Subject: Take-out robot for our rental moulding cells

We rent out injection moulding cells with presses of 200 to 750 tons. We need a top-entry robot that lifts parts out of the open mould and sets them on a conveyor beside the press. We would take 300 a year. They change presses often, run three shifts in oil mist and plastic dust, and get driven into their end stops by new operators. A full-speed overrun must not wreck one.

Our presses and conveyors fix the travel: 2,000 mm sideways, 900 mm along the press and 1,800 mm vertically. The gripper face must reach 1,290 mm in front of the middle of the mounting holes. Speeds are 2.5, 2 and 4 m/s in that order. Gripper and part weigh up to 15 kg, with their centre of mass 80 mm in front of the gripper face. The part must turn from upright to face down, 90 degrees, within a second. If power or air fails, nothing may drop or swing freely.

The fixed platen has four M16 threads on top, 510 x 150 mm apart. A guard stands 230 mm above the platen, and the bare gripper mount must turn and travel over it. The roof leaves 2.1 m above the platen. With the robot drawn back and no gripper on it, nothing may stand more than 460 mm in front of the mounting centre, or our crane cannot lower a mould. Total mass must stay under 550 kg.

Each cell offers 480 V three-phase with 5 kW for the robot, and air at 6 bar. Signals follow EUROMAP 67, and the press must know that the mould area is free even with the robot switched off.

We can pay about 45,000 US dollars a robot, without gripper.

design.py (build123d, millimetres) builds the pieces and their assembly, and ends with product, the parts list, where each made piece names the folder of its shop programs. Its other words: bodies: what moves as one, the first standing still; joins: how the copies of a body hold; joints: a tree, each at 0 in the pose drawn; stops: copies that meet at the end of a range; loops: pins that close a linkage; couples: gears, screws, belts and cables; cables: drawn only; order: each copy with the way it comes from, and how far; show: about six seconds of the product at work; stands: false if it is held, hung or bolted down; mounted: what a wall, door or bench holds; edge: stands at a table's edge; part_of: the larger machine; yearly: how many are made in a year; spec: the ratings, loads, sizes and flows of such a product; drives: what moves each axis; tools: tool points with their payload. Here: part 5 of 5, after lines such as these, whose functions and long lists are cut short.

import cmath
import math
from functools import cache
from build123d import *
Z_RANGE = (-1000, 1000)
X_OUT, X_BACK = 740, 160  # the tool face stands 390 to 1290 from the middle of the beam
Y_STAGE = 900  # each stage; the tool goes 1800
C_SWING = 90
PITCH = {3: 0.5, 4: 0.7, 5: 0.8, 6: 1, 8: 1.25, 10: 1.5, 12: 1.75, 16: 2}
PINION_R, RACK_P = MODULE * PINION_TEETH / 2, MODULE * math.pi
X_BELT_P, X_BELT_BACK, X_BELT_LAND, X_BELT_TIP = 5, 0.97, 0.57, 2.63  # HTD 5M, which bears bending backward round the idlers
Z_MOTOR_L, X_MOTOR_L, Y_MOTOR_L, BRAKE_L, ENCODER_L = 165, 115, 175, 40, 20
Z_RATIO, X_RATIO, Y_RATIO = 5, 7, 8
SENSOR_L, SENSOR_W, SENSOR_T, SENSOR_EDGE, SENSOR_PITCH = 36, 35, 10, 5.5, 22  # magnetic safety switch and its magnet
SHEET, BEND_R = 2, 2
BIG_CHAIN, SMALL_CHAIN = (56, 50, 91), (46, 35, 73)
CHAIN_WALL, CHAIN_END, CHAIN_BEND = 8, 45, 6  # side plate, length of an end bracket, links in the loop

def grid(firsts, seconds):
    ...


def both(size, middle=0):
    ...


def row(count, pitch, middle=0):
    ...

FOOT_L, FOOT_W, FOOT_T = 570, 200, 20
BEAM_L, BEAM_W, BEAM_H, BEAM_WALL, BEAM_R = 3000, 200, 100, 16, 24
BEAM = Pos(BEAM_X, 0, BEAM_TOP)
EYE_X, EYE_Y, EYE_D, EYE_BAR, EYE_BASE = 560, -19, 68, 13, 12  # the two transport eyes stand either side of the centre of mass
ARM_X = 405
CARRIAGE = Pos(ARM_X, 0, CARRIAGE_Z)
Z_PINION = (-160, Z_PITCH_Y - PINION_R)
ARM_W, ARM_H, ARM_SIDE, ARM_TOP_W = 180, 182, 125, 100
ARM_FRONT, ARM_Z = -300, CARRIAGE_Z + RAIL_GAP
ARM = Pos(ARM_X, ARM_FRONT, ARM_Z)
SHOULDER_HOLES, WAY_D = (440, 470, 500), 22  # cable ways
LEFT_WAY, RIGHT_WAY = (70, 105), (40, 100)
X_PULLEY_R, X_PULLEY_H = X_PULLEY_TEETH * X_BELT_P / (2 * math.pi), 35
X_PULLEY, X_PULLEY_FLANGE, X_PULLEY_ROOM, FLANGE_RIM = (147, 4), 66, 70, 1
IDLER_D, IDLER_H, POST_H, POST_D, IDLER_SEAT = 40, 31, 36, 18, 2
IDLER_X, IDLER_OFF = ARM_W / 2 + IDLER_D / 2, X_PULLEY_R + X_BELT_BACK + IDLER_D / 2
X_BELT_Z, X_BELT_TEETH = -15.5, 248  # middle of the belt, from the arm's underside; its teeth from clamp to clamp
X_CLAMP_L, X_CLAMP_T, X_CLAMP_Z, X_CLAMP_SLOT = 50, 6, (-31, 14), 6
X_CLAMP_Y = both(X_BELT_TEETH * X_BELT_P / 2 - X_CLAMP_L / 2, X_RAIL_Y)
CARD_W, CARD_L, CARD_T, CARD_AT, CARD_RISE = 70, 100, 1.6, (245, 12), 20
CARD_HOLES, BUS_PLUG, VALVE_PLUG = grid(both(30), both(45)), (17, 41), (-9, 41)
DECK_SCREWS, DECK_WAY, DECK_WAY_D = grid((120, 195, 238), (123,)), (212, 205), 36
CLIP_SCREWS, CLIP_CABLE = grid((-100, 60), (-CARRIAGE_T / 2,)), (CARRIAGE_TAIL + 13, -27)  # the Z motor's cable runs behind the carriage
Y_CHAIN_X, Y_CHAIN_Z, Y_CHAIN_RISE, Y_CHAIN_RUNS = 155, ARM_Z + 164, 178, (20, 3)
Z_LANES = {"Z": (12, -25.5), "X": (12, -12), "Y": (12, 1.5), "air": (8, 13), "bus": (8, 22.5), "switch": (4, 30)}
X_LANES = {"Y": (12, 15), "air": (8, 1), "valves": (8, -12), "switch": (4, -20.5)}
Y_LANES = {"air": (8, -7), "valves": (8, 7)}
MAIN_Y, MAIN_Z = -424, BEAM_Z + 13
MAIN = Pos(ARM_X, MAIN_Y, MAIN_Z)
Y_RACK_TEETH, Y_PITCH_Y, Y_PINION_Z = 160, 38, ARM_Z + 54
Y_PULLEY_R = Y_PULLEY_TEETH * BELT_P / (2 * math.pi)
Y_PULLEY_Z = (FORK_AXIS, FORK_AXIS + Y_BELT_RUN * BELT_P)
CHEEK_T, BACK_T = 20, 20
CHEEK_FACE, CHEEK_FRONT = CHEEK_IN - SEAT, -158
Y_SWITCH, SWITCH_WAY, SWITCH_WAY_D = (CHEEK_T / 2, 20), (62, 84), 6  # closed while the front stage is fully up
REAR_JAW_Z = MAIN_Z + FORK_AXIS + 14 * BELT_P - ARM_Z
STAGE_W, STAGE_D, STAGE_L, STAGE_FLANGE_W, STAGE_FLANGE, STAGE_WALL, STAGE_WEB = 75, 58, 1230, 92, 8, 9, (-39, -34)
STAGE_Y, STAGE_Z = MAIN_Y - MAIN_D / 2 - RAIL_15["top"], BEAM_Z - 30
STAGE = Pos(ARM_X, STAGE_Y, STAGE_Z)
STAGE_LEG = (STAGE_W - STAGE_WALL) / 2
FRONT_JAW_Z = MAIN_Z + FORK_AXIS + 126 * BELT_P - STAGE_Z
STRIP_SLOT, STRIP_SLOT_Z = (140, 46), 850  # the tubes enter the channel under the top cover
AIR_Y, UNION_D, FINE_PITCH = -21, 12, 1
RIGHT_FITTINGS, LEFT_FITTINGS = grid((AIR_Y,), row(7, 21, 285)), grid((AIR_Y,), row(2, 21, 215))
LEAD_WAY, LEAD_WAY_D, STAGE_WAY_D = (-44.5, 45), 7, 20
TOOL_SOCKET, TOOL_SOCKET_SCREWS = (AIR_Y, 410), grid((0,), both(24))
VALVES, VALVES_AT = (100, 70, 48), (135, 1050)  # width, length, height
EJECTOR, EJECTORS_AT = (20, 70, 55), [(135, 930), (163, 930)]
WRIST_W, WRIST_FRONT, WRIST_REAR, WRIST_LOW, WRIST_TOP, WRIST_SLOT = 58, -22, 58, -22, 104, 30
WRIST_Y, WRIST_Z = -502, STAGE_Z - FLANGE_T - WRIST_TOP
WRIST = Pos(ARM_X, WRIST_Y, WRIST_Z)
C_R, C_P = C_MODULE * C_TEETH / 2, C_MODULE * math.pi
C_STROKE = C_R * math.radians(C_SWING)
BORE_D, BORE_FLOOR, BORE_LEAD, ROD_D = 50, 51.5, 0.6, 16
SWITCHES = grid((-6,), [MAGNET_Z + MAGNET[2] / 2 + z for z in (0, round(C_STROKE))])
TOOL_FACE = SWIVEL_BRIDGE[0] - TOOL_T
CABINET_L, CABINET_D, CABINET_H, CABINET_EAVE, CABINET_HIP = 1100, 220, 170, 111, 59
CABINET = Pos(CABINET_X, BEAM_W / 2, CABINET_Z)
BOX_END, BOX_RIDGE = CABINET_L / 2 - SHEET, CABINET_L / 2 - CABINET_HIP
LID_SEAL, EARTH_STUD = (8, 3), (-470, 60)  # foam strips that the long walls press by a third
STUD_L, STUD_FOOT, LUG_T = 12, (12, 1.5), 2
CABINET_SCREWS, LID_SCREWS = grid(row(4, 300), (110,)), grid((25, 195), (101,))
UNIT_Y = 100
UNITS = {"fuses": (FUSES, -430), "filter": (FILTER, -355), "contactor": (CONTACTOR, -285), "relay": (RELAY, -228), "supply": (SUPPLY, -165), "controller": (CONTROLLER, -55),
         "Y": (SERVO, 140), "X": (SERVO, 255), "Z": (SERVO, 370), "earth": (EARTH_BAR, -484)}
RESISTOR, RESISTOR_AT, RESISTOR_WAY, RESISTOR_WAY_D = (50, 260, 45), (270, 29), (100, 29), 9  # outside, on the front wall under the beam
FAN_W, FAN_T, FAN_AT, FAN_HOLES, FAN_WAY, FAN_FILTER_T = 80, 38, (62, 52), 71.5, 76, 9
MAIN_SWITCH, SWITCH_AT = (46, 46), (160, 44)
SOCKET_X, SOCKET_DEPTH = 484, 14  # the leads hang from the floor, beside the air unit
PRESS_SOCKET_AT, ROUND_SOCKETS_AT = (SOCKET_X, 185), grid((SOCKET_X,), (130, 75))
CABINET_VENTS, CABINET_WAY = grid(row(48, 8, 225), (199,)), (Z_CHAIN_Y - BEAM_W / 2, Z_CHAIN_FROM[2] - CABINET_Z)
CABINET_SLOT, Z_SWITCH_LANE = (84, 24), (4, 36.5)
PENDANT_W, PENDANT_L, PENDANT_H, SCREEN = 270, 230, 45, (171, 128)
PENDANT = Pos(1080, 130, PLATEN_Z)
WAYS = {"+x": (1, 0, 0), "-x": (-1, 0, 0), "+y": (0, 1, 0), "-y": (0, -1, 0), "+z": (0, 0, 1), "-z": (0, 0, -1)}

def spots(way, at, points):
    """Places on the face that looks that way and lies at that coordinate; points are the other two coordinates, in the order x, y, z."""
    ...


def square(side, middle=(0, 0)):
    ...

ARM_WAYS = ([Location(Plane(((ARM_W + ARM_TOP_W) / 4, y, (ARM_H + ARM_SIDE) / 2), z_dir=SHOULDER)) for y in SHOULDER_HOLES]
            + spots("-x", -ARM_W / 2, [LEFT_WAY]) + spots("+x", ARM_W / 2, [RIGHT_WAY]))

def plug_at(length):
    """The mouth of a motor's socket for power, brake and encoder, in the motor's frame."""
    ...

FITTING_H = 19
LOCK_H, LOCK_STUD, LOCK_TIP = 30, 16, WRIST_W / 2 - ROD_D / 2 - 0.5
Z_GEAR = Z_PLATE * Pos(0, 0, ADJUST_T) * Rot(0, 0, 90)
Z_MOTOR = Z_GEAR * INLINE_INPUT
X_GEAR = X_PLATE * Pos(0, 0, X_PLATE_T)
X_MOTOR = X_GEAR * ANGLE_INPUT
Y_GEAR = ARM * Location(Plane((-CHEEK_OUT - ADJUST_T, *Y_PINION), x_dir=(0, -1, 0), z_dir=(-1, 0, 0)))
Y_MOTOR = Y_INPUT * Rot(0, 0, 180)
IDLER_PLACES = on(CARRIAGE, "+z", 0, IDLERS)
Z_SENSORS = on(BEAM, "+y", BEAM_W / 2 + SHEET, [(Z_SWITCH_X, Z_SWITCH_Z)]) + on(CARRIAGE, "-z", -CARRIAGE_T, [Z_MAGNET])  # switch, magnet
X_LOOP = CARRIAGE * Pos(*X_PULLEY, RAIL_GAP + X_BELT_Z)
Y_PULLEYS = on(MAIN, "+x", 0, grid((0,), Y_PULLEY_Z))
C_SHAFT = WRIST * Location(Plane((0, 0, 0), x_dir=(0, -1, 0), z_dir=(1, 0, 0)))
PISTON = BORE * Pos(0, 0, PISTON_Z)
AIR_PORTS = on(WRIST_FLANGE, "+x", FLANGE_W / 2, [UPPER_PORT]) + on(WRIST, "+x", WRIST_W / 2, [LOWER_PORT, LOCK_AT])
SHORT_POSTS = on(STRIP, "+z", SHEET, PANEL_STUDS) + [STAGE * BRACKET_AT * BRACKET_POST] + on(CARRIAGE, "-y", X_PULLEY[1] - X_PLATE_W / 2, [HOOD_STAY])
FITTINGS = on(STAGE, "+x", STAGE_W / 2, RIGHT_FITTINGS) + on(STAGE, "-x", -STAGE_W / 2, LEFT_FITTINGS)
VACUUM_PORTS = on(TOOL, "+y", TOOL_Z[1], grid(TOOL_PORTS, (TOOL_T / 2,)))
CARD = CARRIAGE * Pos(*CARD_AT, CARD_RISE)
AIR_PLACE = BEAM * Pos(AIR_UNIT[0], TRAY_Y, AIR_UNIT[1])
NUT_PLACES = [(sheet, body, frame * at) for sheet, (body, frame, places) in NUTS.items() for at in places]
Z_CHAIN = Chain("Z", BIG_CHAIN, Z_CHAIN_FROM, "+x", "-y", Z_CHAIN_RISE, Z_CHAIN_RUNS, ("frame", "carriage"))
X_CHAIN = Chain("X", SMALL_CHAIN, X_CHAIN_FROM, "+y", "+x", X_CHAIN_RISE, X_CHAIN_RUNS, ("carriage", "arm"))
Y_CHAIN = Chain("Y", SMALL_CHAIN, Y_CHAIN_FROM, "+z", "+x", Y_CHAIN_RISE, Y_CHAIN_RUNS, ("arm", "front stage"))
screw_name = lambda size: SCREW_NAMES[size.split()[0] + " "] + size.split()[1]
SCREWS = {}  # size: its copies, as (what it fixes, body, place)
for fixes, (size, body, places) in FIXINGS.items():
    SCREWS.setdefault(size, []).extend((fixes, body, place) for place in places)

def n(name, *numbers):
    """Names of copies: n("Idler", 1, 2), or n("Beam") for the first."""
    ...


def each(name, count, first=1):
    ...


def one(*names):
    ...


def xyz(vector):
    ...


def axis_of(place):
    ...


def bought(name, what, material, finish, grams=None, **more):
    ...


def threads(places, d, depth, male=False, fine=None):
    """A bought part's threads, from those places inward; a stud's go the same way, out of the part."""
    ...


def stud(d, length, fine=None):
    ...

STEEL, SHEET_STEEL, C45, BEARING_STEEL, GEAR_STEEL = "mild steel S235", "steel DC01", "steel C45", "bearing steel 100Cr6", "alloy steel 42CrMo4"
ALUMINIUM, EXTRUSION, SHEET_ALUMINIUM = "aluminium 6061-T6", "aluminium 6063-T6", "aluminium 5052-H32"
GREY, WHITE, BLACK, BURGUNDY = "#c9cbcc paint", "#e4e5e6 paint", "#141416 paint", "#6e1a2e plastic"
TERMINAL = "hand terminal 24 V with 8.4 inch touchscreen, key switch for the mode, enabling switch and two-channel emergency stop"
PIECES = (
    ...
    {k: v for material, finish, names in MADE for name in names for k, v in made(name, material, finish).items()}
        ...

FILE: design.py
    | bought("Power supply", "power supply 480 V to 24 V 10 A, with a second input for the drives' DC link", ALUMINIUM, "aluminium", 1000)
    | bought("Controller", "robot controller 24 V 25 W with CAN bus and EUROMAP 67 interface", SHEET_STEEL, "dark grey paint", 1300) | bought("Braking resistor", "braking resistor 47 ohm 400 W IP54, with touch guard and thermal switch", ALUMINIUM, "aluminium", 1100)
    | bought("Servo module", "servo drive 480 V, 6 A, 18 A peak, with DC link terminals, brake chopper, safe stop 1, safe torque off and 24 V brake output", ALUMINIUM, "dark grey paint", 2000)
    | bought("Fan", "fan 80 x 38, 24 V 9 W, 130 m3/h", "PBT-GF30", "black plastic", 190)
    | bought("Fan filter", "fan filter 80 x 80 with mat and captive nuts", "PA6", "black plastic", 30, threads=threads(spots("-z", 0, square(FAN_HOLES)), 4, FAN_FILTER_T))
    | bought("Press socket", "50-pin EUROMAP 67 socket", "zinc", "grey paint", 250) | bought("Mains inlet", "keyed inlet with lock, 3 poles and leading earth, 480 V 16 A", "zinc", "grey paint", 90)
    | bought("Terminal socket", "keyed socket with lock, 17 poles, 24 V", "zinc", "grey paint", 90) | bought("Earth bar", "protective earth terminal bar, with toothed feet", "brass C360", "brass")
    | bought("Filter-regulator", "filter-regulator G3/8, 6 bar, with lockable dump valve, gauge, bracket and 8 mm push-in outlet", ALUMINIUM, "dark grey plastic", 450)
    | bought("Valve terminal", "valve terminal 24 V: one 5/3 closed at centre, three 3/2, two bistable 5/2; multipole plug with sensor inputs", ALUMINIUM, "light grey plastic", 650)
    | bought("Ejector", "vacuum ejector 24 V, -85 kPa, self-holding, with vacuum switch and air saving", "PA6", "blue plastic", 110)
    | {k: v for name, what in (("Push-in fitting", "push-in fitting"), ("Flow control", "meter-out flow control with locking needle,"))
       for k, v in bought(name, f"{what} M5 with sealing ring, for 6 mm tube", "brass C360", "chrome", 6, threads=stud(5, 4)).items()}
    | bought("Bulkhead fitting", "self-sealing push-in bulkhead union M12 x 1, for 6 mm and 4 mm tube", "brass C360", "chrome", 18, threads=stud(UNION_D, STAGE_WALL, FINE_PITCH))
    | bought("Tool socket", "tool signal socket 24 V, 15 pins, with angled hood", "PA6", "black plastic", 40)
    | bought("Wrist lock", "locking bolt M10, spring in, air out, with push-in port for 6 mm tube", C45, "steel", 45, threads=stud(10, LOCK_STUD)) | bought("Wrist switch", "magnetic cylinder switch 24 V", "PA6", "black plastic", 8)
    | bought("Pendant", TERMINAL, "PC-ABS", "#b9b8b0 plastic", 1400) | bought("Pendant screen", TERMINAL, "PET", "#16181f plastic", 150) | bought("Pendant grip", TERMINAL, "TPE", "#3a3634 plastic", 120)
    | bought("Pendant keys", TERMINAL, "PC", BURGUNDY, 15) | bought("Stop button", TERMINAL, "PA6", "red plastic", 15)
)

SCREW_COPIES = [(f"{screw_name(size)}-{k + 1}", size, *copy) for size, found in SCREWS.items() for k, copy in enumerate(found)]
CHAINS = {Z_CHAIN: ("Big", 1, 1), X_CHAIN: ("Small", 1, 1), Y_CHAIN: ("Small", 2, 1 + len(X_CHAIN.links))}  # size, number of its brackets and of its first link
links_of = lambda chain: each(f"{CHAINS[chain][0]} chain link", len(chain.links), CHAINS[chain][2])
motor_of = lambda axis: one(f"{axis} motor", f"{axis} encoder", f"{axis} gearbox")
BODIES = {
    "frame": [],
    "eye": one("Lifting eye"),
    "carriage": one("Carriage", "Grease chamber", "Grease nipple", "Switch magnet", "Adjusting plate", "X drive plate", "X belt loop", "Control card", "Hood base", "Hood lid", "Chain deck", "Deck grommet", "Big chain end", "Small chain start")
    + motor_of("Z") + motor_of("X") + each("Block 25", 8) + each("Striker", 2) + each("Buffer", 2) + each("Drive post", 2) + each("Idler axle", 2)
    + each("Idler shim", 2) + each("Idler sleeve", 2) + each("Idler inner ring", 4) + n("Short standoff", 3) + each("Card standoff", 4) + each("Hood post", 2) + each("Cable clip", 2),
    "arm": one("Demolding arm", "X belt", "Jack block", "Arm cap", "Chain outrigger", "Back plate", "Left cheek", "Right cheek", "Belt anchor", "Anchor head", "Doubling jaw", "Y brake",
               "Chain holder", "Right wing", "Left wing", "Y switch", "Small chain end")
    + motor_of("Y") + each("Arm grommet", len(ARM_WAYS)) + each("X rail", 2) + each("Belt clamp", 2) + each("Belt jaw", 2) + each("Buffer lug", 2) + n("Striker", 3, 4) + each("Y buffer", 2) + each("Block 20", 4)
    + each("Block shim", 2) + each("Arm dowel", 2) + n("Grease chamber", 2) + n("Grease nipple", 2) + n("Adjusting plate", 2) + n("Small chain start", 2),
    "main stage": one("Main stage", "Y rack", "Doubling belt") + each("Side rail", 2) + each("Front rail", 2) + each("Stage end", 2) + each("Pulley fork", 2) + each("Pulley axle", 2)
    + each("Pulley shim", 4) + each("Pulley sleeve", 2) + each("Pulley inner ring", 4),
    "front stage": one("Front stage", "Stage spacer", "Duct strip", "Strip grommet", "Cover bracket", "Chain guide", "Valve tray", "Valve terminal", "Top cover", "Top panel", "Tool socket",
                       "Wrist flange", "Wrist body", "Rod bush", "Rod seal", "Flange seal", "Wrist lock")
    + each("Block 15", 4) + n("Doubling jaw", 2) + each("Ejector", 2) + each("Long standoff", 4) + each("Short standoff", 2) + each("Bulkhead fitting", len(FITTINGS)) + each("Flow control", 2) + each("Wrist outer ring", 2)
    + each("Bearing cap", 2) + each("Wrist switch", 2) + each("Wrist damper", 2) + each("Wrist dowel", 3) + n("Switch magnet", 2) + n("Small chain end", 2),
    "swivel": one("Swivel", "Tool plate", "Stop pin", "Wrist shaft", "Shaft washer", "Wrist pinion") + each("Pinion dowel", 2) + n("Wrist dowel", 4, 5) + each("Wrist spacer", 2) + each("Wrist inner ring", 2)
    + each("Push-in fitting", 2),
    "piston": one("Wrist piston", "Wrist rack", "Piston seal", "Guide band", "Piston magnet"),
    "Z output": one("Z gearbox output", "Pinion", "Pinion washer"), "X output": one("X gearbox output", "X pulley") + n("Pinion washer", 3), "Y output": one("Y gearbox output") + n("Pinion", 2) + n("Pinion washer", 2),
    **{f"{axis} rotor": one(f"{axis} rotor", f"{axis} gearbox input") for axis in "ZXY"},
    **{f"idler {k}": n("Idler", k) + n("Idler outer ring", 2 * k - 1, 2 * k) for k in (1, 2)},
    **{f"pulley {k}": n("Y pulley", k) + n("Pulley outer ring", 2 * k - 1, 2 * k) for k in (1, 2)},
    **{body: [link] for chain in CHAINS for body, link in zip(chain.bodies, links_of(chain))},
}
NUT_COPIES = [(f"Clinch nut-{k + 1}", *copy) for k, copy in enumerate(NUT_PLACES)]
clamps_of = lambda chain: each(f"{chain.axis} cable clamp", 2)
brackets_of = lambda chain: [f"{CHAINS[chain][0]} chain {end}-{CHAINS[chain][1]}" for end in ("start", "end")]
for name, *_, body, _ in SCREW_COPIES + NUT_COPIES:
    BODIES[body].append(name)
for chain in CHAINS:
    for name, body in zip(clamps_of(chain), chain.ends):
        BODIES[body].append(name)


def hinge(name, carrier, place, body=None, **more):
    return {"name": name, "type": "hinge", "on": carrier, "moves": body or name, "at": xyz(place.position), "axis": axis_of(place), **more}


def slide(name, carrier, body, place, way, limits, **more):
    return {"name": name, "type": "slide", "on": carrier, "moves": body, "at": xyz(place.position), "axis": WAYS[way], "range": list(limits), **more}


EYE_TURNS = 360 * (BEAM_WALL / PITCH[16] + 1)
LINK_BEND = (-0.2, 180 / CHAIN_BEND + 2)  # what a link allows, from straight
DRIVE_PLACES = {"Z": ("carriage", Z_GEAR, Z_MOTOR, Z_RATIO), "X": ("carriage", X_GEAR, X_MOTOR, X_RATIO), "Y": ("arm", Y_GEAR, Y_MOTOR, Y_RATIO)}
JOINTS = [
    slide("Z", "frame", "carriage", CARRIAGE, "+x", Z_RANGE, after={"eye": EYE_TURNS}),
    slide("X", "carriage", "arm", Pos(ARM_X, 0, ARM_Z), "-y", (-X_BACK, X_OUT)),
    slide("Y", "arm", "main stage", Pos(ARM_X, MAIN_Y, Y_PINION_Z), "-z", (0, Y_STAGE)),
    slide("Y front", "main stage", "front stage", STAGE * Pos(0, 0, FRONT_JAW_Z), "-z", (0, Y_STAGE)),
    hinge("C", "front stage", C_SHAFT, "swivel", range=[0, C_SWING]),
    slide("C piston", "front stage", "piston", PISTON, "+z", (0, C_STROKE)),
    {**hinge("eye", "frame", BEAM * Pos(EYE_X, EYE_Y)), "type": "screw", "pitch": PITCH[16], "range": [0, EYE_TURNS], "comes_out": True},
    *[hinge(f"{axis} {part}", carrier, place) for axis, (carrier, gear, motor, _) in DRIVE_PLACES.items() for part, place in (("output", gear), ("rotor", motor))],
    *[hinge(f"idler {k + 1}", "carriage", place) for k, place in enumerate(IDLER_PLACES)],
    *[hinge(f"pulley {k + 1}", "main stage", place) for k, place in enumerate(Y_PULLEYS)],
    *[hinge(body, carrier, place, range=[round(limit - bend, 2) for limit in LINK_BEND], limp=True)
      for chain in CHAINS for body, carrier, place, bend in zip(chain.bodies, [chain.ends[0]] + chain.bodies, chain.links, chain.bends())],
]
per_mm = lambda radius: math.degrees(1 / radius)
# The motors drive the axes; each train is listed from its axis back to its motor
COUPLES = [
    {"follows": "Z output", "drive": "Z", "ratio": per_mm(PINION_R), "between": ["Pinion-1", "Z rack-1"]},
    {"follows": "Y output", "drive": "Y", "ratio": -per_mm(PINION_R), "between": ["Pinion-2", "Y rack-1"]},
    {"follows": "X output", "drive": "X", "ratio": -per_mm(X_PULLEY_R), "cable": True},
    *[{"follows": f"idler {k}", "drive": "X", "ratio": per_mm(IDLER_D / 2), "between": [f"Idler-{k}", "X belt-1"], "friction": True} for k in (1, 2)],
    {"follows": "Y front", "drive": "Y", "ratio": 1, "cable": True},
    {"follows": "pulley 2", "drive": "Y", "ratio": per_mm(Y_PULLEY_R), "cable": True},
    {"follows": "pulley 1", "drive": "pulley 2", "between": ["Y pulley-1", "Y pulley-2"], "belt": "Doubling belt-1"},
    {"follows": "C", "drive": "C piston", "ratio": per_mm(C_R), "between": ["Wrist pinion-1", "Wrist rack-1"]},
    *[{"follows": f"{axis} rotor", "drive": f"{axis} output", "ratio": ratio, "between": one(f"{axis} gearbox input", f"{axis} gearbox output"), "unit": True} for axis, (*_, ratio) in DRIVE_PLACES.items()],
]
WELDS = [(a, b) for a in one("Foot plate", "Head plate") for b in one("Column", "Strut") + each("Pedestal web", 2)] + grid(one("Column", "Strut"), each("Pedestal web", 2)) + grid(each("Cabinet corner", 4), one("Cabinet box"))
WELDS += grid(one("Earth stud"), one("Cabinet lid"))
PRESSED = [("X pulley-1", "X gearbox output-1"), ("Pinion-1", "Z gearbox output-1"), ("Pinion-2", "Y gearbox output-1"), ("Rod bush-1", "Wrist body-1"), ("Stop pin-1", "Tool plate-1"),
           *zip(each("Wrist dowel", 5), one("Wrist body", "Front stage", "Front stage", "Swivel", "Swivel")), *[(name, f"{sheet}-1") for name, sheet, _, _ in NUT_COPIES],
           *[pair for k in (1, 2) for pair in ((f"Beam dowel-{k}", "Beam-1"), (f"Arm dowel-{k}", "Demolding arm-1"), (f"Pinion dowel-{k}", "Swivel-1"),
                                               (f"Pulley axle-{k}", f"Pulley fork-{k}"), (f"Wrist outer ring-{k}", "Wrist body-1"))],
           *[(f"{ring}-{k}", f"{seat}-{(k + 1) // 2}") for k in (1, 2, 3, 4) for ring, seat in (("Idler outer ring", "Idler"), ("Pulley outer ring", "Y pulley"))]]
SNAPPED = [*grid(one("Cabinet grommet", "Resistor grommet"), one("Cabinet box")), ("Deck grommet-1", "Chain deck-1"), ("Strip grommet-1", "Duct strip-1"), *grid(each("Arm grommet", len(ARM_WAYS)), one("Demolding arm"))]
JOINS = [*[[*pair, "snap"] for pair in SNAPPED], *[[*pair, "clamp"] for chain in CHAINS for pair in zip(clamps_of(chain), brackets_of(chain))],
         *[[*pair, "weld"] for pair in WELDS], *[[*pair, "press"] for pair in PRESSED], *[[f"{axis} gearbox input-1", f"{axis} rotor-1", "clamp"] for axis in "ZXY"],
         ["Piston magnet-1", "Wrist piston-1", "glue"], *[[name, "Cabinet lid-1", "glue"] for name in each("Lid seal", 2)]]


# ---- Order of assembly
def put(names, way="+z", travel=60):
    return [{"put": names, "from": WAYS.get(way) if isinstance(way, str) else way, "travel": travel}]


def fix(*fixings):
    """Drives in the screws of those fixings, a step for each way."""
    steps = {}
    for name, size, fixes, _, place in SCREW_COPIES:
        if fixes in fixings:
            steps.setdefault((fixings.index(fixes), tuple(axis_of(place)), int(size.split("x")[-1]) + 25), []).append(name)
    return [step for (_, way, travel), names in sorted(steps.items()) for step in put(names, list(way), travel)]


def group(name, steps, way, travel):
    return [{"group": name, "steps": steps}, *put([f"@{name}"], way, travel)]


def first(names):
    return [{"put": names}]


def with_nuts(sheet, way="+z", travel=60, before=()):
    """Presses the nuts into a sheet, a step for each way, and puts it in its place."""
    ways = {}
    for name, of, _, place in NUT_COPIES:
        if of == sheet:
            ways.setdefault(tuple(axis_of(place)), []).append(name)
    return group(sheet.lower(), first(one(sheet)) + list(before) + [step for side, names in ways.items() for step in put(names, list(side), 5)], way, travel)


def opposite(place):
    return [-v for v in axis_of(place)]


gearbox_of = lambda axis: one(f"{axis} gearbox", f"{axis} gearbox input", f"{axis} gearbox output")
rings = lambda name, k: n(f"{name} inner ring", k) + n(f"{name} outer ring", k)


def fit_motor(axis, *more):
    return put(one(f"{axis} motor", f"{axis} rotor", f"{axis} encoder", *more), axis_of(DRIVE_PLACES[axis][2]), 45) + fix(f"{axis} motor", f"{axis} hub")


def rack_drive(axis, k, *more):
    gear = DRIVE_PLACES[axis][1]
    steps = first(gearbox_of(axis)) + put(n("Adjusting plate", k), opposite(gear), 70) + fix(f"{axis} gearbox") + put(n("Pinion", k), opposite(gear), 40)
    steps += put(n("Pinion washer", k), opposite(gear), 10) + fix(f"{axis} pinion") + fit_motor(axis, *more)
    return group(f"{axis} drive", steps, axis_of(gear), 70) + fix(f"{axis} drive")


def anchor(chain):
    size, k, _ = CHAINS[chain]
    return put(n(f"{size} chain start", k), xyz(chain.frame.y_axis.direction), 230) + fix(f"{chain.axis} chain start")


def lay(chain, backing=()):
    """The links are opened and clipped on one by one round their cables, the end bracket follows, and the clamps are pushed into both brackets."""
    size, k, _ = CHAINS[chain]
    return [{"put": [link], "in_place": "opened"} for link in links_of(chain) + n(f"{size} chain end", k)] + list(backing) + fix(f"{chain.axis} chain end") + [
        step for name, place, side in zip(clamps_of(chain), chain.clamps, (-1, 1)) for step in put([name], xyz(place.x_axis.direction * side), 20)]


PEDESTAL_STEPS = (first(one("Foot plate")) + put(one("Column", "Strut")) + put(n("Pedestal web"), "-y") + put(n("Pedestal web", 2), "+y") + put(one("Head plate"))
                  + put(each("Platen washer", 4), travel=10) + fix("platen"))
BEAM_STEPS = (group("beam", first(one("Beam")) + put(each("Beam dowel", 2), "-z", 20), "+z", 60) + fix("beam")
              + put(each("Z rail", 2)) + fix("Z rails") + put(one("Z rack")) + fix("Z rack") + put(n("Beam cap"), "-x") + put(n("Beam cap", 2), "+x") + fix("beam caps")
              + put(each("Block 25", 4), "+x", 1720) + put(each("Stop block", 2)) + fix("stop blocks") + put(n("Z buffer", 1, 2), "+x", 110) + put(n("Z buffer", 3, 4), "-x", 110) + put(n("Lifting eye")) + put(n("Lifting eye", 2), "+y")
              + with_nuts("Chain tray", "+y") + fix("chain tray") + put(one("Filter-regulator", "Z switch"), "+y") + fix("air unit", "Z switch"))
LID_STEPS = first(one("Cabinet lid")) + put(each("Lid seal", 2) + one("Earth stud"), "-z", 70) + put(one("Earth lug"), "-z", 15) + put(one("Earth nut"), "-z", 15)
CABINET_STEPS = (with_nuts("Cabinet box", "+y", before=put(each("Cabinet corner", 4), travel=170)) + fix("cabinet") + put(one("Cabinet grommet"), "+x", 10)
                 + put(one("Main switch", "Fan filter"), "-x") + put(one("Fan"), "+x", 30) + fix("fan") + put(one("Press socket", "Mains inlet", "Terminal socket"), "-z") + fix("sockets")
                 + put(one("Braking resistor", "Resistor grommet"), "-y", 10) + fix("resistor")
                 + put(one("Fuse holder", "Line filter", "Contactor", "Safety relay", "Power supply", "Controller", "Earth bar") + each("Servo module", 3), travel=180) + fix("units")
                 + group("lid", LID_STEPS, "+z", 100) + fix("cabinet lid"))
CARRIAGE_STEPS = (group("carriage", first(one("Carriage")) + put(each("Block 25", 4, 5)) + fix("X blocks") + put(each("Hood post", 2)) + fix("hood posts")
                        + put(one("Grease chamber", "Switch magnet"), "-z") + fix("Z chamber", "Z magnet") + put(each("Striker", 2)) + fix("X strikers")
                        + put(n("Buffer") + n("Grease nipple"), "-y", 100) + put(n("Buffer", 2), "+y", 100), "+z", 60)
                  + fix("Z blocks") + rack_drive("Z", 1))
ARM_STEPS = (group("arm", first(one("Demolding arm")) + put(each("X rail", 2), "-z") + fix("X rails") + put(each("Belt clamp", 2) + one("Jack block"), "+x") + fix("belt clamps", "jack block")
                   + [step for k, at in enumerate(ARM_WAYS) for step in put(n("Arm grommet", k + 1), axis_of(at), 10)]
                   + put(one("X belt"), "-z") + put(each("Belt jaw", 2), "-z") + fix("belt jaws", "belt tension"), "-y", 1100)
             + [step for k in (1, 2) for step in group(f"idler {k}", first(n("Idler", k)) + put(rings("Idler", 2 * k - 1), "-z", 12) + put(n("Idler sleeve", k), travel=30) + put(rings("Idler", 2 * k), "+z", 12)
                                                           + put(n("Idler axle", k), "-z", 40) + put(n("Idler shim", k), travel=10), "+x", 30)]
             + put(each("Drive post", 2)) + with_nuts("Chain deck") + fix("chain deck") + put(one("Deck grommet"), travel=10) + put(each("Cable clip", 2), "+y", 20) + fix("cable clips") + anchor(X_CHAIN)
             + group("X drive", first(gearbox_of("X")) + put(one("X drive plate"), "-z") + fix("X gearbox") + put(one("X pulley"), "-z") + put(n("Pinion washer", 3), "-z", 15) + fix("X pulley") + fit_motor("X"), "+z", 230)
             + [{"put": one("X belt loop"), "in_place": "threaded"}] + fix("X drive") + anchor(Z_CHAIN) + lay(Z_CHAIN)
             + put(each("Card standoff", 4)) + put(one("Control card")) + fix("card") + put(n("Short standoff", 3), "-y", 15) + put(one("Hood base")) + fix("hood base", "hood stay") + put(one("Hood lid"), travel=170) + fix("hood lid")
             + with_nuts("Chain outrigger") + fix("outrigger") + lay(X_CHAIN)
             + put(one("Arm cap"), "+y", 300) + fix("arm cap") + put(each("Arm dowel", 2), "-y", 20) + put(one("Back plate"), "-y") + fix("back plate"))
MAIN_STEPS = (first(one("Main stage")) + put(n("Side rail"), "-x") + put(n("Side rail", 2), "+x") + put(each("Front rail", 2), "-y") + put(one("Y rack"), "-x") + fix("side rails", "front rails", "Y rack")
              + put(each("Block 20", 4), "-z", 360) + put(each("Block 15", 4), "+z", 350)
              + [step for k, way in ((1, "-z"), (2, "+z")) for step in group(f"fork {k}", first(n("Y pulley", k)) + put(rings("Pulley", 2 * k - 1), "-x", 12) + put(n("Pulley sleeve", k), "+x", 25) + put(rings("Pulley", 2 * k), "+x", 12)
                                                                             + put(n("Pulley shim", 2 * k - 1), "-x", 10) + put(n("Pulley shim", 2 * k), "+x", 10) + put(n("Pulley fork", k), way) + put(n("Pulley axle", k), "+x"), way, 90)
                 + put(n("Stage end", k), way)] + fix("stage ends", "stage tabs", "lower fork", "upper fork")
              + put(n("Doubling jaw"), "+y") + put(n("Doubling jaw", 2), "-y") + [{"put": one("Doubling belt"), "in_place": "threaded"}]
              + group("anchor", first(one("Belt anchor")) + put(one("Anchor head"), "-y") + fix("anchor head"), "+y", 80) + fix("rear jaw")
              + [step for k, way in ((1, "-z"), (2, "+z")) for step in group(f"buffer {k}", first(n("Striker", 2 + k)) + put(n("Y buffer", k), way, 110), "+x", 60)] + fix("Y strikers")
              + put(one("Stage spacer"), "-y") + group("front stage", first(one("Front stage")) + with_nuts("Valve tray", "+y") + put(n("Switch magnet", 2), "+y") + fix("valve tray", "Y magnet"), "-y", 60) + fix("front blocks", "front jaw")
              + put(n("Wrist dowel", 2, 3), "-z", 15))
HOUSING_STEPS = (group("telescope", MAIN_STEPS, "-y", 60) + fix("anchor")
                 + group("left cheek", first(one("Left cheek")) + put(n("Grease chamber", 2), "+x") + fix("Y chamber") + put(n("Grease nipple", 2), "-y", 10), "-x", 60)
                 + put(each("Block shim", 2), "+x", 10) + group("right cheek", first(one("Right cheek")) + put(one("Y switch"), "-y", 10) + fix("Y switch"), "+x", 60) + fix("cheeks", "Y blocks") + put(each("Buffer lug", 2), "-z") + fix("arm lugs")
                 + rack_drive("Y", 2, "Y brake") + put(one("Left wing"), "-y") + fix("left wing") + with_nuts("Chain holder", "+x") + fix("chain holder")
                 + anchor(Y_CHAIN) + lay(Y_CHAIN, put(one("Chain guide"), "-y")) + put(one("Right wing"), "+x") + fix("right wing"))
SWIVEL_STEPS = (first(one("Swivel")) + put(n("Wrist dowel", 4, 5), "-y", 15) + put(one("Tool plate"), "-y") + fix("tool plate") + put(one("Stop pin"), "-y", 10)
                + put(one("Wrist pinion"), "+y") + put(each("Pinion dowel", 2), "+x", 35))
WRIST_STEPS = group("wrist", first(one("Wrist body")) + group("bush", first(one("Rod bush")) + put(one("Rod seal"), travel=10), "+z", 135) + put(one("Wrist rack"), "-z", 90)
                    + group("piston", first(one("Wrist piston")) + put(one("Guide band"), "-z", 15) + put(one("Piston seal", "Piston magnet"), travel=20), "+z", 60) + fix("piston")
                    + put(n("Wrist damper"), "-y", 40) + put(n("Wrist damper", 2), "-z", 40) + group("swivel", SWIVEL_STEPS, "-y", 55)
                    + [step for k, way in ((1, "-x"), (2, "+x")) for step in put(n("Wrist spacer", k), way, 20) + put(rings("Wrist", k), way, 15)]
                    + put(one("Wrist shaft"), "-x") + put(one("Shaft washer"), "+x", 10) + fix("wrist shaft") + put(n("Bearing cap"), "-x") + put(n("Bearing cap", 2), "+x") + fix("bearing caps")
                    + put(one("Flange seal", "Wrist dowel")) + put(one("Wrist flange")) + fix("wrist flange"), "-z", 40) + fix("wrist")
FRONT_STEPS = (put(each("Wrist switch", 2), "+x") + fix("wrist switches") + put(one("Wrist lock") + each("Bulkhead fitting", 7) + each("Flow control", 2), "+x", 30)
               + put(n("Bulkhead fitting", 8, 9), "-x", 30) + put(each("Push-in fitting", 2), travel=10) + put(one("Tool socket"), "+x", 10) + fix("tool socket")
               + group("strip", first(one("Duct strip")) + put(one("Strip grommet"), "-y", 10), "-y", 60) + fix("duct strip") + with_nuts("Cover bracket", "-x") + fix("cover bracket")
               + put(one("Valve terminal") + each("Ejector", 2), "-y") + fix("valves") + put(each("Long standoff", 4) + n("Short standoff"), "-y", 15) + put(n("Short standoff", 2), axis_of(SHORT_POSTS[1]), 15)
               + put(one("Top cover"), "-y", 100) + put(one("Top panel"), "-y", 100) + fix("top cover"))
PENDANT_PIECES = one("Pendant", "Pendant screen", "Pendant keys", "Stop button") + each("Pendant grip", 2)
ORDER = PEDESTAL_STEPS + BEAM_STEPS + CABINET_STEPS + CARRIAGE_STEPS + ARM_STEPS + HOUSING_STEPS + WRIST_STEPS + FRONT_STEPS + put(PENDANT_PIECES, "+y")


# ---- A take-out cycle
def cycle(*stations):
    """Runs through the stations (Z, X and Y in links of their chains, C in degrees, seconds), a fraction of a link a step."""
    steps, now = [], (0, 0, 0, 0)
    for *to, seconds in stations:
        count = STEPS_A_LINK * max(abs(b - a) for a, b in zip(now[:3], to))
        for k in range(1, count + 1):
            z, x, y, c = [a + (b - a) * k / count for a, b in zip(now, to)]
            move = {"Z": 2 * BIG_CHAIN[0] * z, "X": 2 * SMALL_CHAIN[0] * x, "Y": SMALL_CHAIN[0] * y, "C piston": C_STROKE * c / C_SWING}
            for chain, rolled in ((Z_CHAIN, z), (X_CHAIN, -x), (Y_CHAIN, -y)):
                move |= {body: bend - drawn for body, bend, drawn in zip(chain.bodies, chain.bends(rolled), chain.bends())}
            steps.append({"move": {joint: round(value, 5) for joint, value in move.items()}, "seconds": round(seconds / count, 4), "steady": True})
        now = tuple(to)
    return steps


STEPS_A_LINK = 4
SHOW = cycle((-4, 4, 0, 0, 0.6), (-4, 4, 11, 0, 0.7), (-4, 3, 11, 0, 0.3), (-4, 4, 11, 0, 0.3), (-4, 4, 0, 0, 0.7), (-8, 8, 0, C_SWING, 0.8), (-8, 8, 16, C_SWING, 0.9), (-8, 8, 0, C_SWING, 0.9), (0, 0, 0, 0, 1))

# ---- Cables and tubes
def leg(body, frame, *stops):
    """Points of a cable on one body, each as x, y, z in that frame and the way it runs there."""
    turn = Location((0, 0, 0), frame.orientation)
    return [[body, xyz((frame * Pos(*stop[:3])).position), xyz((turn * Pos(WAYS.get(stop[3], stop[3]))).position.normalized())] for stop in stops]


def inside(chain, lane):
    pitch = chain.size[0]
    return (leg(chain.ends[0], chain.frame, (-CHAIN_END, 0, lane, "+x")) + [leg(body, link, (pitch / 2, 0, lane, "+x"))[0] for body, link in zip(chain.bodies, chain.links)]
            + leg(chain.ends[1], chain.moving_end, (CHAIN_END, 0, lane, "+x")))


def cable(d, finish, through):
    return {"d": d, "finish": finish, "through": through}


def terminal(unit, dx=0, dy=0):
    """A place on the terminal strip of a unit in the cabinet."""
    size, x = UNITS[unit]
    return (x + dx, UNIT_Y + size[1] / 2 - 13 + dy, SHEET + size[2])


def jumper(d, finish, a, b, rise=22, aside=0):
    middle = ((a[0] + b[0]) / 2, (a[1] + b[1]) / 2 + aside, max(a[2], b[2]) + rise)
    return cable(d, finish, leg("frame", CABINET, (*a, "+z"), (*middle, (b[0] - a[0], b[1] - a[1], 0)), (*b, "-z")))


def to_carriage(unit, name):
    """From a unit over the others, out of the cabinet and through its lane of the Z chain."""
    x, lane = terminal(unit, 10)[0], CABINET_WAY[0] - Z_LANES[name][1]
    stops = [(*terminal(unit, 10), "+z"), (x + 45, 135, 152, (1, -0.8, 0) if x < 300 else (1, -0.6, 0))] + [(x + 140, lane, 152, "+x"), (430, lane, 150, "+x")] * (x < 280)
    return leg("frame", CABINET, *stops, (BOX_END, lane, CABINET_WAY[1], "+x")) + inside(Z_CHAIN, Z_LANES[name][1])


def to_press_socket(lane, dx):
    """From the cable entry to the contacts that tell the press that the mould area is free."""
    y = CABINET_WAY[0] - lane
    return leg("frame", CABINET, (BOX_END, y, CABINET_WAY[1], "-x"), (SOCKET_X + dx, y + 36, 40, "+y"), (SOCKET_X + dx, 160, 40, "+y"), (SOCKET_X + dx, PRESS_SOCKET_AT[1], SOCKET_DEPTH, "-z"))


def reverse(points):
    return [[body, at, [-v for v in way]] for body, at, way in points[::-1]]


def into_arm(name, hole, *between, aside=0):
    return inside(X_CHAIN, X_LANES[name][1]) + leg("arm", ARM, *between, ((ARM_W + ARM_TOP_W) / 4, SHOULDER_HOLES[hole] + aside, (ARM_H + ARM_SIDE) / 2, (-0.8, -0.3, -0.5)))


def to_valves(name):
    """Along the arm, out of its right side, under the chain holder and through the Y chain."""
    lane = Y_LANES[name][1]
    side = math.copysign(1, lane)
    x, y = Y_CHAIN_X + lane, RIGHT_WAY[0] + 4.5 * side
    return (leg("arm", ARM, (28 + 6 * side, 400 + 15 * side, 112, "-y"), (28 + 6 * side, 110, RIGHT_WAY[1], "-y"), (ARM_W / 2, y, RIGHT_WAY[1], "+x"), (x - 12, y, 52, (0.15, 0, -1)), (x, 8, 6, "-y"), (x, -22, 42, "+z"))
            + inside(Y_CHAIN, lane) + leg("front stage", STAGE, (x, -18, VALVES_AT[1] + VALVES[1] / 2, "-z")))


def down_the_stage(start, k, lane, *end):
    """From the valves round the front stage's leg, through the strip's slot as the k-th, and down its lane of the channel."""
    way, over = STRIP_SLOT_Z + 65 - 6 * k, -STAGE_D - 12
    return leg("front stage", STAGE, (*start, "-z"), (STAGE_W / 2 + 8, over, way, (-1, 0, -0.3)), (lane[0] + 2, over + 4, way - 26, (-0.3, 0.4, -1)), (*lane, way - 56, "-z"), (*lane, end[0][2] + 36, "-z"), *end)


def push_in(place, body="front stage", mouth=FITTING_H):
    """The end of a tube, in the mouth of a fitting."""
    return leg(body, place, (0, 0, mouth, "-z"), (0, 0, mouth - 10, "-z"))


BLACK_CABLE, GREY_CABLE, EARTH_WIRE, BLUE_TUBE, WHITE_TUBE = "black rubber", "grey rubber", "green-yellow plastic", "#3a7bd5 plastic", "#dcdfe0 plastic"
VALVE_LOW, EJECTOR_ENDS = VALVES_AT[1] - VALVES[1] / 2, both(EJECTOR[1] / 2, EJECTORS_AT[0][1])
REAR_LAYER, FRONT_LAYER = STAGE_WEB[0] - 5, STAGE_WEB[0] - 12  # what leaves the channel first lies next to the web
RIGHT_LANES = grid(row(2, 4.2, 1.5), (FRONT_LAYER,)) + grid(row(5, 4.2, -3.6), (REAR_LAYER,))
UNION_X, BELT_X = STAGE_W / 2 - FITTING_H, ARM_W / 2 - X_BELT_BACK
MAINS_AT, TERMINAL_AT = ROUND_SOCKETS_AT
# Supply: 480 V 3-phase, 16 A, from the mains inlet through main switch, fuses, filter and contactor to the three servo modules (6 A, 18 A peak each).
#   Their DC links are joined, and the Y module's chopper feeds the braking resistor (12 kW peak, 170 W on average) for all three.
#   24 V 10 A from the power supply, which the DC link keeps alive through a stop without mains: controller, safety relay, fan and brake output.
#   24 V 2 A through an instant contact of the safety relay and the bus cable: the control card, which makes its own 5 V, and the valves.
# Earth: from the inlet to the earth bar on the box, and by wires of their own to filter, beam and the lid's stud; from the filter on it is a core of each power cable, up to the motors and the resistor.
# Z, X and Y motor: each from its servo module by one hybrid cable, 4 x 1.5 mm2 with screened pairs for encoder and brake; the Y module switches the Y brake.
# Valves, ejectors, vacuum switches, wrist switches and tool socket: outputs and inputs of the control card, by the 20-core cable and the valve terminal's plug.
#   Eleven outputs: nine valve coils and the blow-off of each ejector. Six inputs: two each for wrist, vacuum and tool.
# Hand terminal: its 24 V and data go from its socket to the controller, its stop button and switches to the safety relay.
# Stop: the stop button (terminal cable) and the press's stop and guard (EUROMAP 67) each go by two channels into the safety relay; the key switch lets the enabling switch stand in for the guard.
#   After 0.5 s it takes the modules' torque off and drops the contactor; the Y brake falls in. Z and X are level and stay.
# Mould area free: the contacts of Y switch and Z switch lie in parallel on the press socket, by cables of their own, and work with the robot switched off.
# Air: 6 bar from the filter-regulator to the valve terminal; one valve swings the wrist through its flow controls, one frees its lock for the swing, two serve grippers, and two feed the ejectors,
#   whose vacuum comes out in the face of the tool plate.
CABLES = [
    cable(12, BLACK_CABLE, to_carriage("Z", "Z") + leg("carriage", CARRIAGE, (*DECK_WAY, 1, (-1, 0, -1)), (150, 190, -27, (-1, -0.3, 0)), (70, *CLIP_CABLE, "-x"), (-110, *CLIP_CABLE, "-x"), (Z_PINION[0], CLIP_CABLE[0], 25, "+z"), (Z_PINION[0], 135, 200, "+z"))
          + leg("carriage", Z_MOTOR, (*plug_at(Z_MOTOR_L), "-x"))),
    cable(12, BLACK_CABLE, to_carriage("X", "X") + leg("carriage", X_MOTOR, (*plug_at(X_MOTOR_L), "-x"))),
    cable(12, BLACK_CABLE, to_carriage("Y", "Y") + leg("carriage", CARRIAGE, (246, 138, 42, (-0.4, -1, -0.35)), (203, 94, 22, (-1, -0.15, -0.1))) + into_arm("Y", 0, (124, 490, 167, (-0.65, -0.75, 0.05)))
          + leg("arm", ARM, (0, 370, 112, "-y"), (-20, 140, LEFT_WAY[1], "-y"), (-ARM_W / 2, *LEFT_WAY, "-x"), (-146, 68, 165, "+z"), (-146, 60, 230, "+z")) + leg("arm", Y_MOTOR, (*plug_at(Y_MOTOR_L), "-x"))),
    cable(8, GREY_CABLE, to_carriage("controller", "bus") + leg("carriage", CARRIAGE, (260, 118, 62, "-y"), (259, 85, 60, "-y")) + leg("carriage", CARD, (*BUS_PLUG, CARD_T, "-z"))),
    cable(8, GREY_CABLE, leg("carriage", CARD, (VALVE_PLUG[0] - 4, VALVE_PLUG[1] + 5, CARD_T + 4, (-0.6, 0.8, -0.05))) + leg("carriage", CARRIAGE, (190, 72, 16, "-x")) + into_arm("valves", 2, aside=-2.5) + to_valves("valves")),
    cable(4, GREY_CABLE, reverse(to_press_socket(Z_LANES["switch"][1], 22)) + inside(Z_CHAIN, Z_LANES["switch"][1])
          + leg("carriage", CARRIAGE, (258, 104, 52, (-0.4, -1, -0.1)), (200, 72, 28, (-1, 0, -0.2)), (150, 78, 24, (-1, 0.4, 0))) + into_arm("switch", 2, aside=4.5)
          + leg("arm", ARM, (50, 430, 96, "-y"), (SWITCH_WAY[0], 30, SWITCH_WAY[1], "-y"), (SWITCH_WAY[0], -BACK_T - 2, SWITCH_WAY[1], "-y"), (68, -105, Y_SWITCH[1], "-y"), (68, CHEEK_FRONT, Y_SWITCH[1], "-y"))),
    cable(4, GREY_CABLE, leg("frame", Z_SENSORS[0], (0, SENSOR_W - SENSOR_EDGE, SENSOR_T / 2, "+y"), (0, 85, 22, (-0.2, 1, 0.5))) + to_press_socket(Z_SWITCH_LANE[1], 28)),
    cable(8, BLUE_TUBE, leg("frame", AIR_PLACE, (-16, 26, 0, "-x"), (-36, 26, 0, "-x"), (-88, 14, 30, (-1, -0.7, 0.3)), (-112, -35, 30, "-y")) + inside(Z_CHAIN, Z_LANES["air"][1])
          + leg("carriage", CARRIAGE, (260, 130, 48, (-0.3, -1, -0.3)), (203, 81, 32, (-1, -0.1, -0.1))) + into_arm("air", 1) + to_valves("air")),
    # In the cabinet
    cable(8, BLACK_CABLE, leg("frame", CABINET, (*MAINS_AT, SOCKET_DEPTH, "+z"), (468, 165, 46, (-0.5, 1, 0)), (415, 206, 46, "-x"), (-440, 206, 46, "-x"), (40 - BOX_END, SWITCH_AT[0] + 12, SWITCH_AT[1], "-x"))),
    cable(8, BLACK_CABLE, leg("frame", CABINET, (40 - BOX_END, SWITCH_AT[0] - 12, SWITCH_AT[1] - 10, "+x"), (-482, 140, 70, "+z"), (-458, 136, 102, "+x"), (*terminal("fuses", -2), "-z"))),
    jumper(8, BLACK_CABLE, terminal("fuses", 15), terminal("filter", -12), 28), jumper(8, BLACK_CABLE, terminal("filter", 12), terminal("contactor", -6), 22),
    jumper(8, BLACK_CABLE, terminal("contactor", 12), terminal("Y", -30), 48, 30), jumper(5, BLACK_CABLE, terminal("filter"), terminal("supply", -20), 36, 20),
    jumper(4, GREY_CABLE, terminal("contactor", 3), terminal("relay", -14)), jumper(4, GREY_CABLE, terminal("relay", 16), terminal("supply", -8)), jumper(4, GREY_CABLE, terminal("supply", 20), terminal("controller", -40)),
    jumper(4, GREY_CABLE, terminal("relay", 4), terminal("controller", -30), 32), jumper(4, GREY_CABLE, terminal("controller", 40), terminal("Y", -15), 34),
    jumper(4, GREY_CABLE, terminal("relay", -4, -5), terminal("Y", -6, -5), 24, -30), jumper(5, BLACK_CABLE, terminal("supply", 14, -5), terminal("Y", -22, -5), 18, -14),  # stop signals; DC link
    *[lead for a, b in ("YX", "XZ") for lead in (  # mains, bus, stop signals and DC link from module to module
        jumper(8, BLACK_CABLE, terminal(a, 35), terminal(b, -25), 27), jumper(4, GREY_CABLE, terminal(a, 24), terminal(b, -12), 40, 8),
        jumper(4, GREY_CABLE, terminal(a, 20, -6), terminal(b, -6, -6), 22, -24), jumper(6, BLACK_CABLE, terminal(a, 29, -6), terminal(b, -35, -6), 20, -12))],

    cable(5, BLACK_CABLE, leg("frame", CABINET, (RESISTOR_AT[0] - RESISTOR[1] / 2 + 13, -RESISTOR[2], RESISTOR_AT[1], "-y"), (RESISTOR_WAY[0], -RESISTOR[2], RESISTOR_WAY[1], "+y"),
                              (RESISTOR_WAY[0], 2 * SHEET, RESISTOR_WAY[1], "+y"), (72, 30, 52, (-0.4, 0.6, 0.7)), (76, 118, 132, (0.3, 1, 0.2)), (*terminal("Y", -39), "-z"))),
    *[cable(2, finish, leg("frame", CABINET, (*terminal("supply", 6 + s), "+z"), (-190, 110 - s, 135, (-1, -1, 0)), (-440, FAN_AT[0] + 20 - s, 116, "-x"), (SHEET - BOX_END + 26, FAN_AT[0] + 20 - s, FAN_AT[1] + FAN_W / 2, "-z")))
      for s, finish in ((-2, "red rubber"), (2, BLACK_CABLE))],
    cable(8, GREY_CABLE, leg("frame", CABINET, (*PRESS_SOCKET_AT, SOCKET_DEPTH, "+z"), (430, 206, 72, "-x"), (10, 206, 72, "-x"), (-55, 182, 112, (-0.4, -1, 0)), (*terminal("controller", -12), "-z"))),
    cable(5, GREY_CABLE, leg("frame", CABINET, (SOCKET_X - 20, PRESS_SOCKET_AT[1], SOCKET_DEPTH, "+z"), (425, 196, 82, "-x"), (-170, 196, 82, "-x"), (-214, 178, 122, (-0.2, -0.5, 1)), (*terminal("relay", 10, 6), "-z"))),
    cable(5, GREY_CABLE, leg("frame", CABINET, (*TERMINAL_AT, SOCKET_DEPTH, "+z"), (455, 125, 58, (-0.3, 1, 0.1)), (410, 192, 58, "-x"), (-185, 192, 58, "-x"), (-226, 180, 115, "+z"), (*terminal("relay", 0, 6), "-z"))),
    cable(5, GREY_CABLE, leg("frame", CABINET, (TERMINAL_AT[0] - 8, TERMINAL_AT[1], SOCKET_DEPTH, "+z"), (445, 125, 66, (-0.3, 1, 0.1)), (412, 184, 66, "-x"), (20, 184, 66, "-x"), (-24, 178, 108, (-0.4, -0.6, 0.4)), (*terminal("controller", 24), "-z"))),
    cable(9, GREY_CABLE, leg("frame", CABINET, (*TERMINAL_AT, -12, "-z"), (*TERMINAL_AT, -120, "-z"))
          + leg("frame", PENDANT, (-240, 270, 5, (1, 0.5, 0)), (-100, 290, 5, "+x"), (0, PENDANT_L / 2 + 50, PENDANT_H / 2, "-y"))),
    *[cable(3, EARTH_WIRE, leg("frame", CABINET, (*terminal("earth", dx), "+z"), *stops)) for dx, *stops in (
        (6, (-474, 160, 28, "+y"), (-430, 210, 28, "+x"), (410, 210, 28, "+x"), (456, 165, 32, (0.4, -1, 0)), (MAINS_AT[0] - 9, MAINS_AT[1] + 8, SOCKET_DEPTH, "-z")),
        (2, (-466, 110, 112, (1, 0, 0.4)), (-390, 128, 112, (1, 0.4, -0.3)), (*terminal("filter", -21), "-z")),
        (-2, (-475, 70, 104, (0.3, -1, 0.2)), (CABINET_SCREWS[0][0] - 6, SHEET + 4, CABINET_SCREWS[0][1], "-y")),
        (-6, (-488, 140, 125, (0.5, 0.5, 1)), (-440, 120, 150, (0.5, -1, 0)), (EARTH_STUD[0] + 4, EARTH_STUD[1], CABINET_H - SHEET - STUD_FOOT[1] - LUG_T / 2, "-x")))],  # long enough to lay the lid aside
    # On the front stage
    *[cable(4, BLUE_TUBE, down_the_stage((88 + 4.5 * k, AIR_Y, VALVE_LOW), k, lane, (UNION_X - 2, *port, "+x"), (UNION_X + 10, *port, "+x"))) for k, (port, lane) in enumerate(zip(RIGHT_FITTINGS, RIGHT_LANES))],
    *[cable(4, WHITE_TUBE, down_the_stage((x, AIR_Y - 6, EJECTOR_ENDS[0]), 10 + k, (4.2 * k - 9, FRONT_LAYER), (2 - UNION_X, *port, "-x"), (-10 - UNION_X, *port, "-x")))
      for k, ((x, _), port) in enumerate(zip(EJECTORS_AT, LEFT_FITTINGS[::-1]))],
    *[cable(d, finish, leg("front stage", STAGE, (x, y, VALVE_LOW, "-z"), (x, y, EJECTOR_ENDS[1], "-z"))) for x, _ in EJECTORS_AT for d, finish, y in ((6, BLUE_TUBE, -30), (3, BLACK_CABLE, -16))],
    cable(4, BLACK_CABLE, down_the_stage((116, AIR_Y + 6, VALVE_LOW), 7, (10, REAR_LAYER), (STAGE_LEG - 8, *TOOL_SOCKET, "+x"), (STAGE_W / 2, *TOOL_SOCKET, "+x"))),
    *[cable(3, BLACK_CABLE, down_the_stage((104 + 6 * k, AIR_Y + 6, VALVE_LOW), 8 + k, (13 - 4 * k, FRONT_LAYER), *[(x, LEAD_WAY[0], LEAD_WAY[1] + 1.6 - 3.2 * k, "+x") for x in both(5.5, STAGE_LEG)], (62 - 6 * k, LEAD_WAY[0] + 8, 15, "-z"))
            + leg("front stage", WRIST, (60 - 6 * k, y + 8, z + 12, "-z"), (44, y + 8, z, "-x"), (WRIST_W / 2 + 6, y + 8, z, "-x"))) for k, (y, z) in enumerate(SWITCHES)],
    *[cable(6, finish, reverse(push_in(FITTINGS[k])) + leg("front stage", STAGE, (112 + 14 * k, AIR_Y + 10, 110 - 25 * k, "-z")) + push_in(AIR_PORTS[k], mouth=mouth))
      for k, (finish, mouth) in enumerate(((BLUE_TUBE, FITTING_H), (BLUE_TUBE, FITTING_H), (WHITE_TUBE, LOCK_H)))],
    *[cable(6, finish, reverse(push_in(FITTINGS[7 + k])) + leg("front stage", STAGE, (-100 - 13 * k, -70 - 14 * k, 90, (0.1, -0.3, -1))) + push_in(VACUUM_PORTS[k], "swivel"))
      for k, finish in enumerate((BLUE_TUBE, WHITE_TUBE))],
    # The steel cords of the two belts, one line for all of a belt's cords
    cable(1, BLACK_CABLE, leg("arm", ARM, (BELT_X, X_CLAMP_Y[0] + X_CLAMP_L / 2, X_BELT_Z, "+y"))
          + leg("carriage", X_LOOP, (BELT_X - X_PULLEY[0], -IDLER_OFF, 0, "+y"), (IDLER_X - X_PULLEY[0], -X_PULLEY_R, 0, "+x"), (0, -X_PULLEY_R, 0, "+x")) + leg("X output", X_LOOP, (X_PULLEY_R, 0, 0, "+y"))
          + leg("carriage", X_LOOP, (0, X_PULLEY_R, 0, "-x"), (IDLER_X - X_PULLEY[0], X_PULLEY_R, 0, "-x"), (BELT_X - X_PULLEY[0], IDLER_OFF, 0, "+y")) + leg("arm", ARM, (BELT_X, X_CLAMP_Y[1] - X_CLAMP_L / 2, X_BELT_Z, "+y"))),
    *[cable(1, BLACK_CABLE, leg("arm", ARM, (0, MAIN_Y + Y_PULLEY_R - ARM_FRONT, REAR_JAW_Z, (0, 0, side))) + leg("main stage", MAIN, (0, Y_PULLEY_R, z, (0, 0, side))) + leg(body, MAIN, (0, 0, z + side * Y_PULLEY_R, "-y"))
            + leg("main stage", MAIN, (0, -Y_PULLEY_R, z, (0, 0, -side))) + leg("front stage", STAGE, (0, MAIN_Y - Y_PULLEY_R - STAGE_Y, FRONT_JAW_Z, (0, 0, -side))))
      for side, z, body in zip((-1, 1), Y_PULLEY_Z, ("main stage", "pulley 2"))],
]

ratings = lambda torque, ratio, radius, overload=3: {"rated": round(0.96 * torque * ratio * 1000 / radius), "peak": round(overload * 0.96 * torque * ratio * 1000 / radius)}
AIR_FORCE = round(0.6 * math.pi / 4 * BORE_D**2)  # at 6 bar it lifts the tool with 26.5 Nm, some 23 Nm after friction

product = {
    "name": "Pro take-out robot",
    "yearly": 300,
    "pieces": PIECES,
    "bodies": BODIES,
    "joins": JOINS,
    "joints": JOINTS,
    "couples": COUPLES,
    "stops": [{"joint": "C", "at": angle, "between": ["Tool plate-1", damper]} for angle, damper in zip((0, C_SWING), each("Wrist damper", 2))],
    "loops": [{"between": [chain.bodies[-1], chain.ends[1]], "at": xyz(chain.moving_end.position), "axis": axis_of(chain.moving_end)} for chain in CHAINS],
    "drives": [
        {"joint": "Z", "by": one("Z motor", "Z rotor"), **ratings(3.6, Z_RATIO, PINION_R), "speed": 2500},
        {"joint": "X", "by": one("X motor", "X rotor"), **ratings(2.2, X_RATIO, X_PULLEY_R, overload=2), "speed": 2000},  # the servo module keeps the peak within what the belt's teeth bear
        {"joint": "Y", "by": one("Y motor", "Y rotor"), **ratings(4.2, Y_RATIO, PINION_R), "speed": 2000, "brake": True},
        {"joint": "C piston", "by": one("Wrist body", "Wrist piston"), "rated": AIR_FORCE, "peak": AIR_FORCE, "speed": round(C_STROKE / 0.8), "brake": True},  # the brake is the lock's bolt
    ],
    "tools": [{"on": "Tool plate-1", "at": [ARM_X, WRIST_Y + TOOL_FACE, WRIST_Z], "payload_kg": 15}],
    "cables": CABLES,
    "order": ORDER,
    "show": SHOW,
    "stands": False,
    "mounted": one("Foot plate", "Pendant") + each("Platen screw M16x50", 4),  # the hand terminal hangs loose in a holder on the press
    "part_of": "injection moulding machine",
    "edge": [0, -1, FOOT_W / 2],  # the face of the fixed platen
    "spec": {"grams": 500000, "volts": 480, "watts": 5000},
}
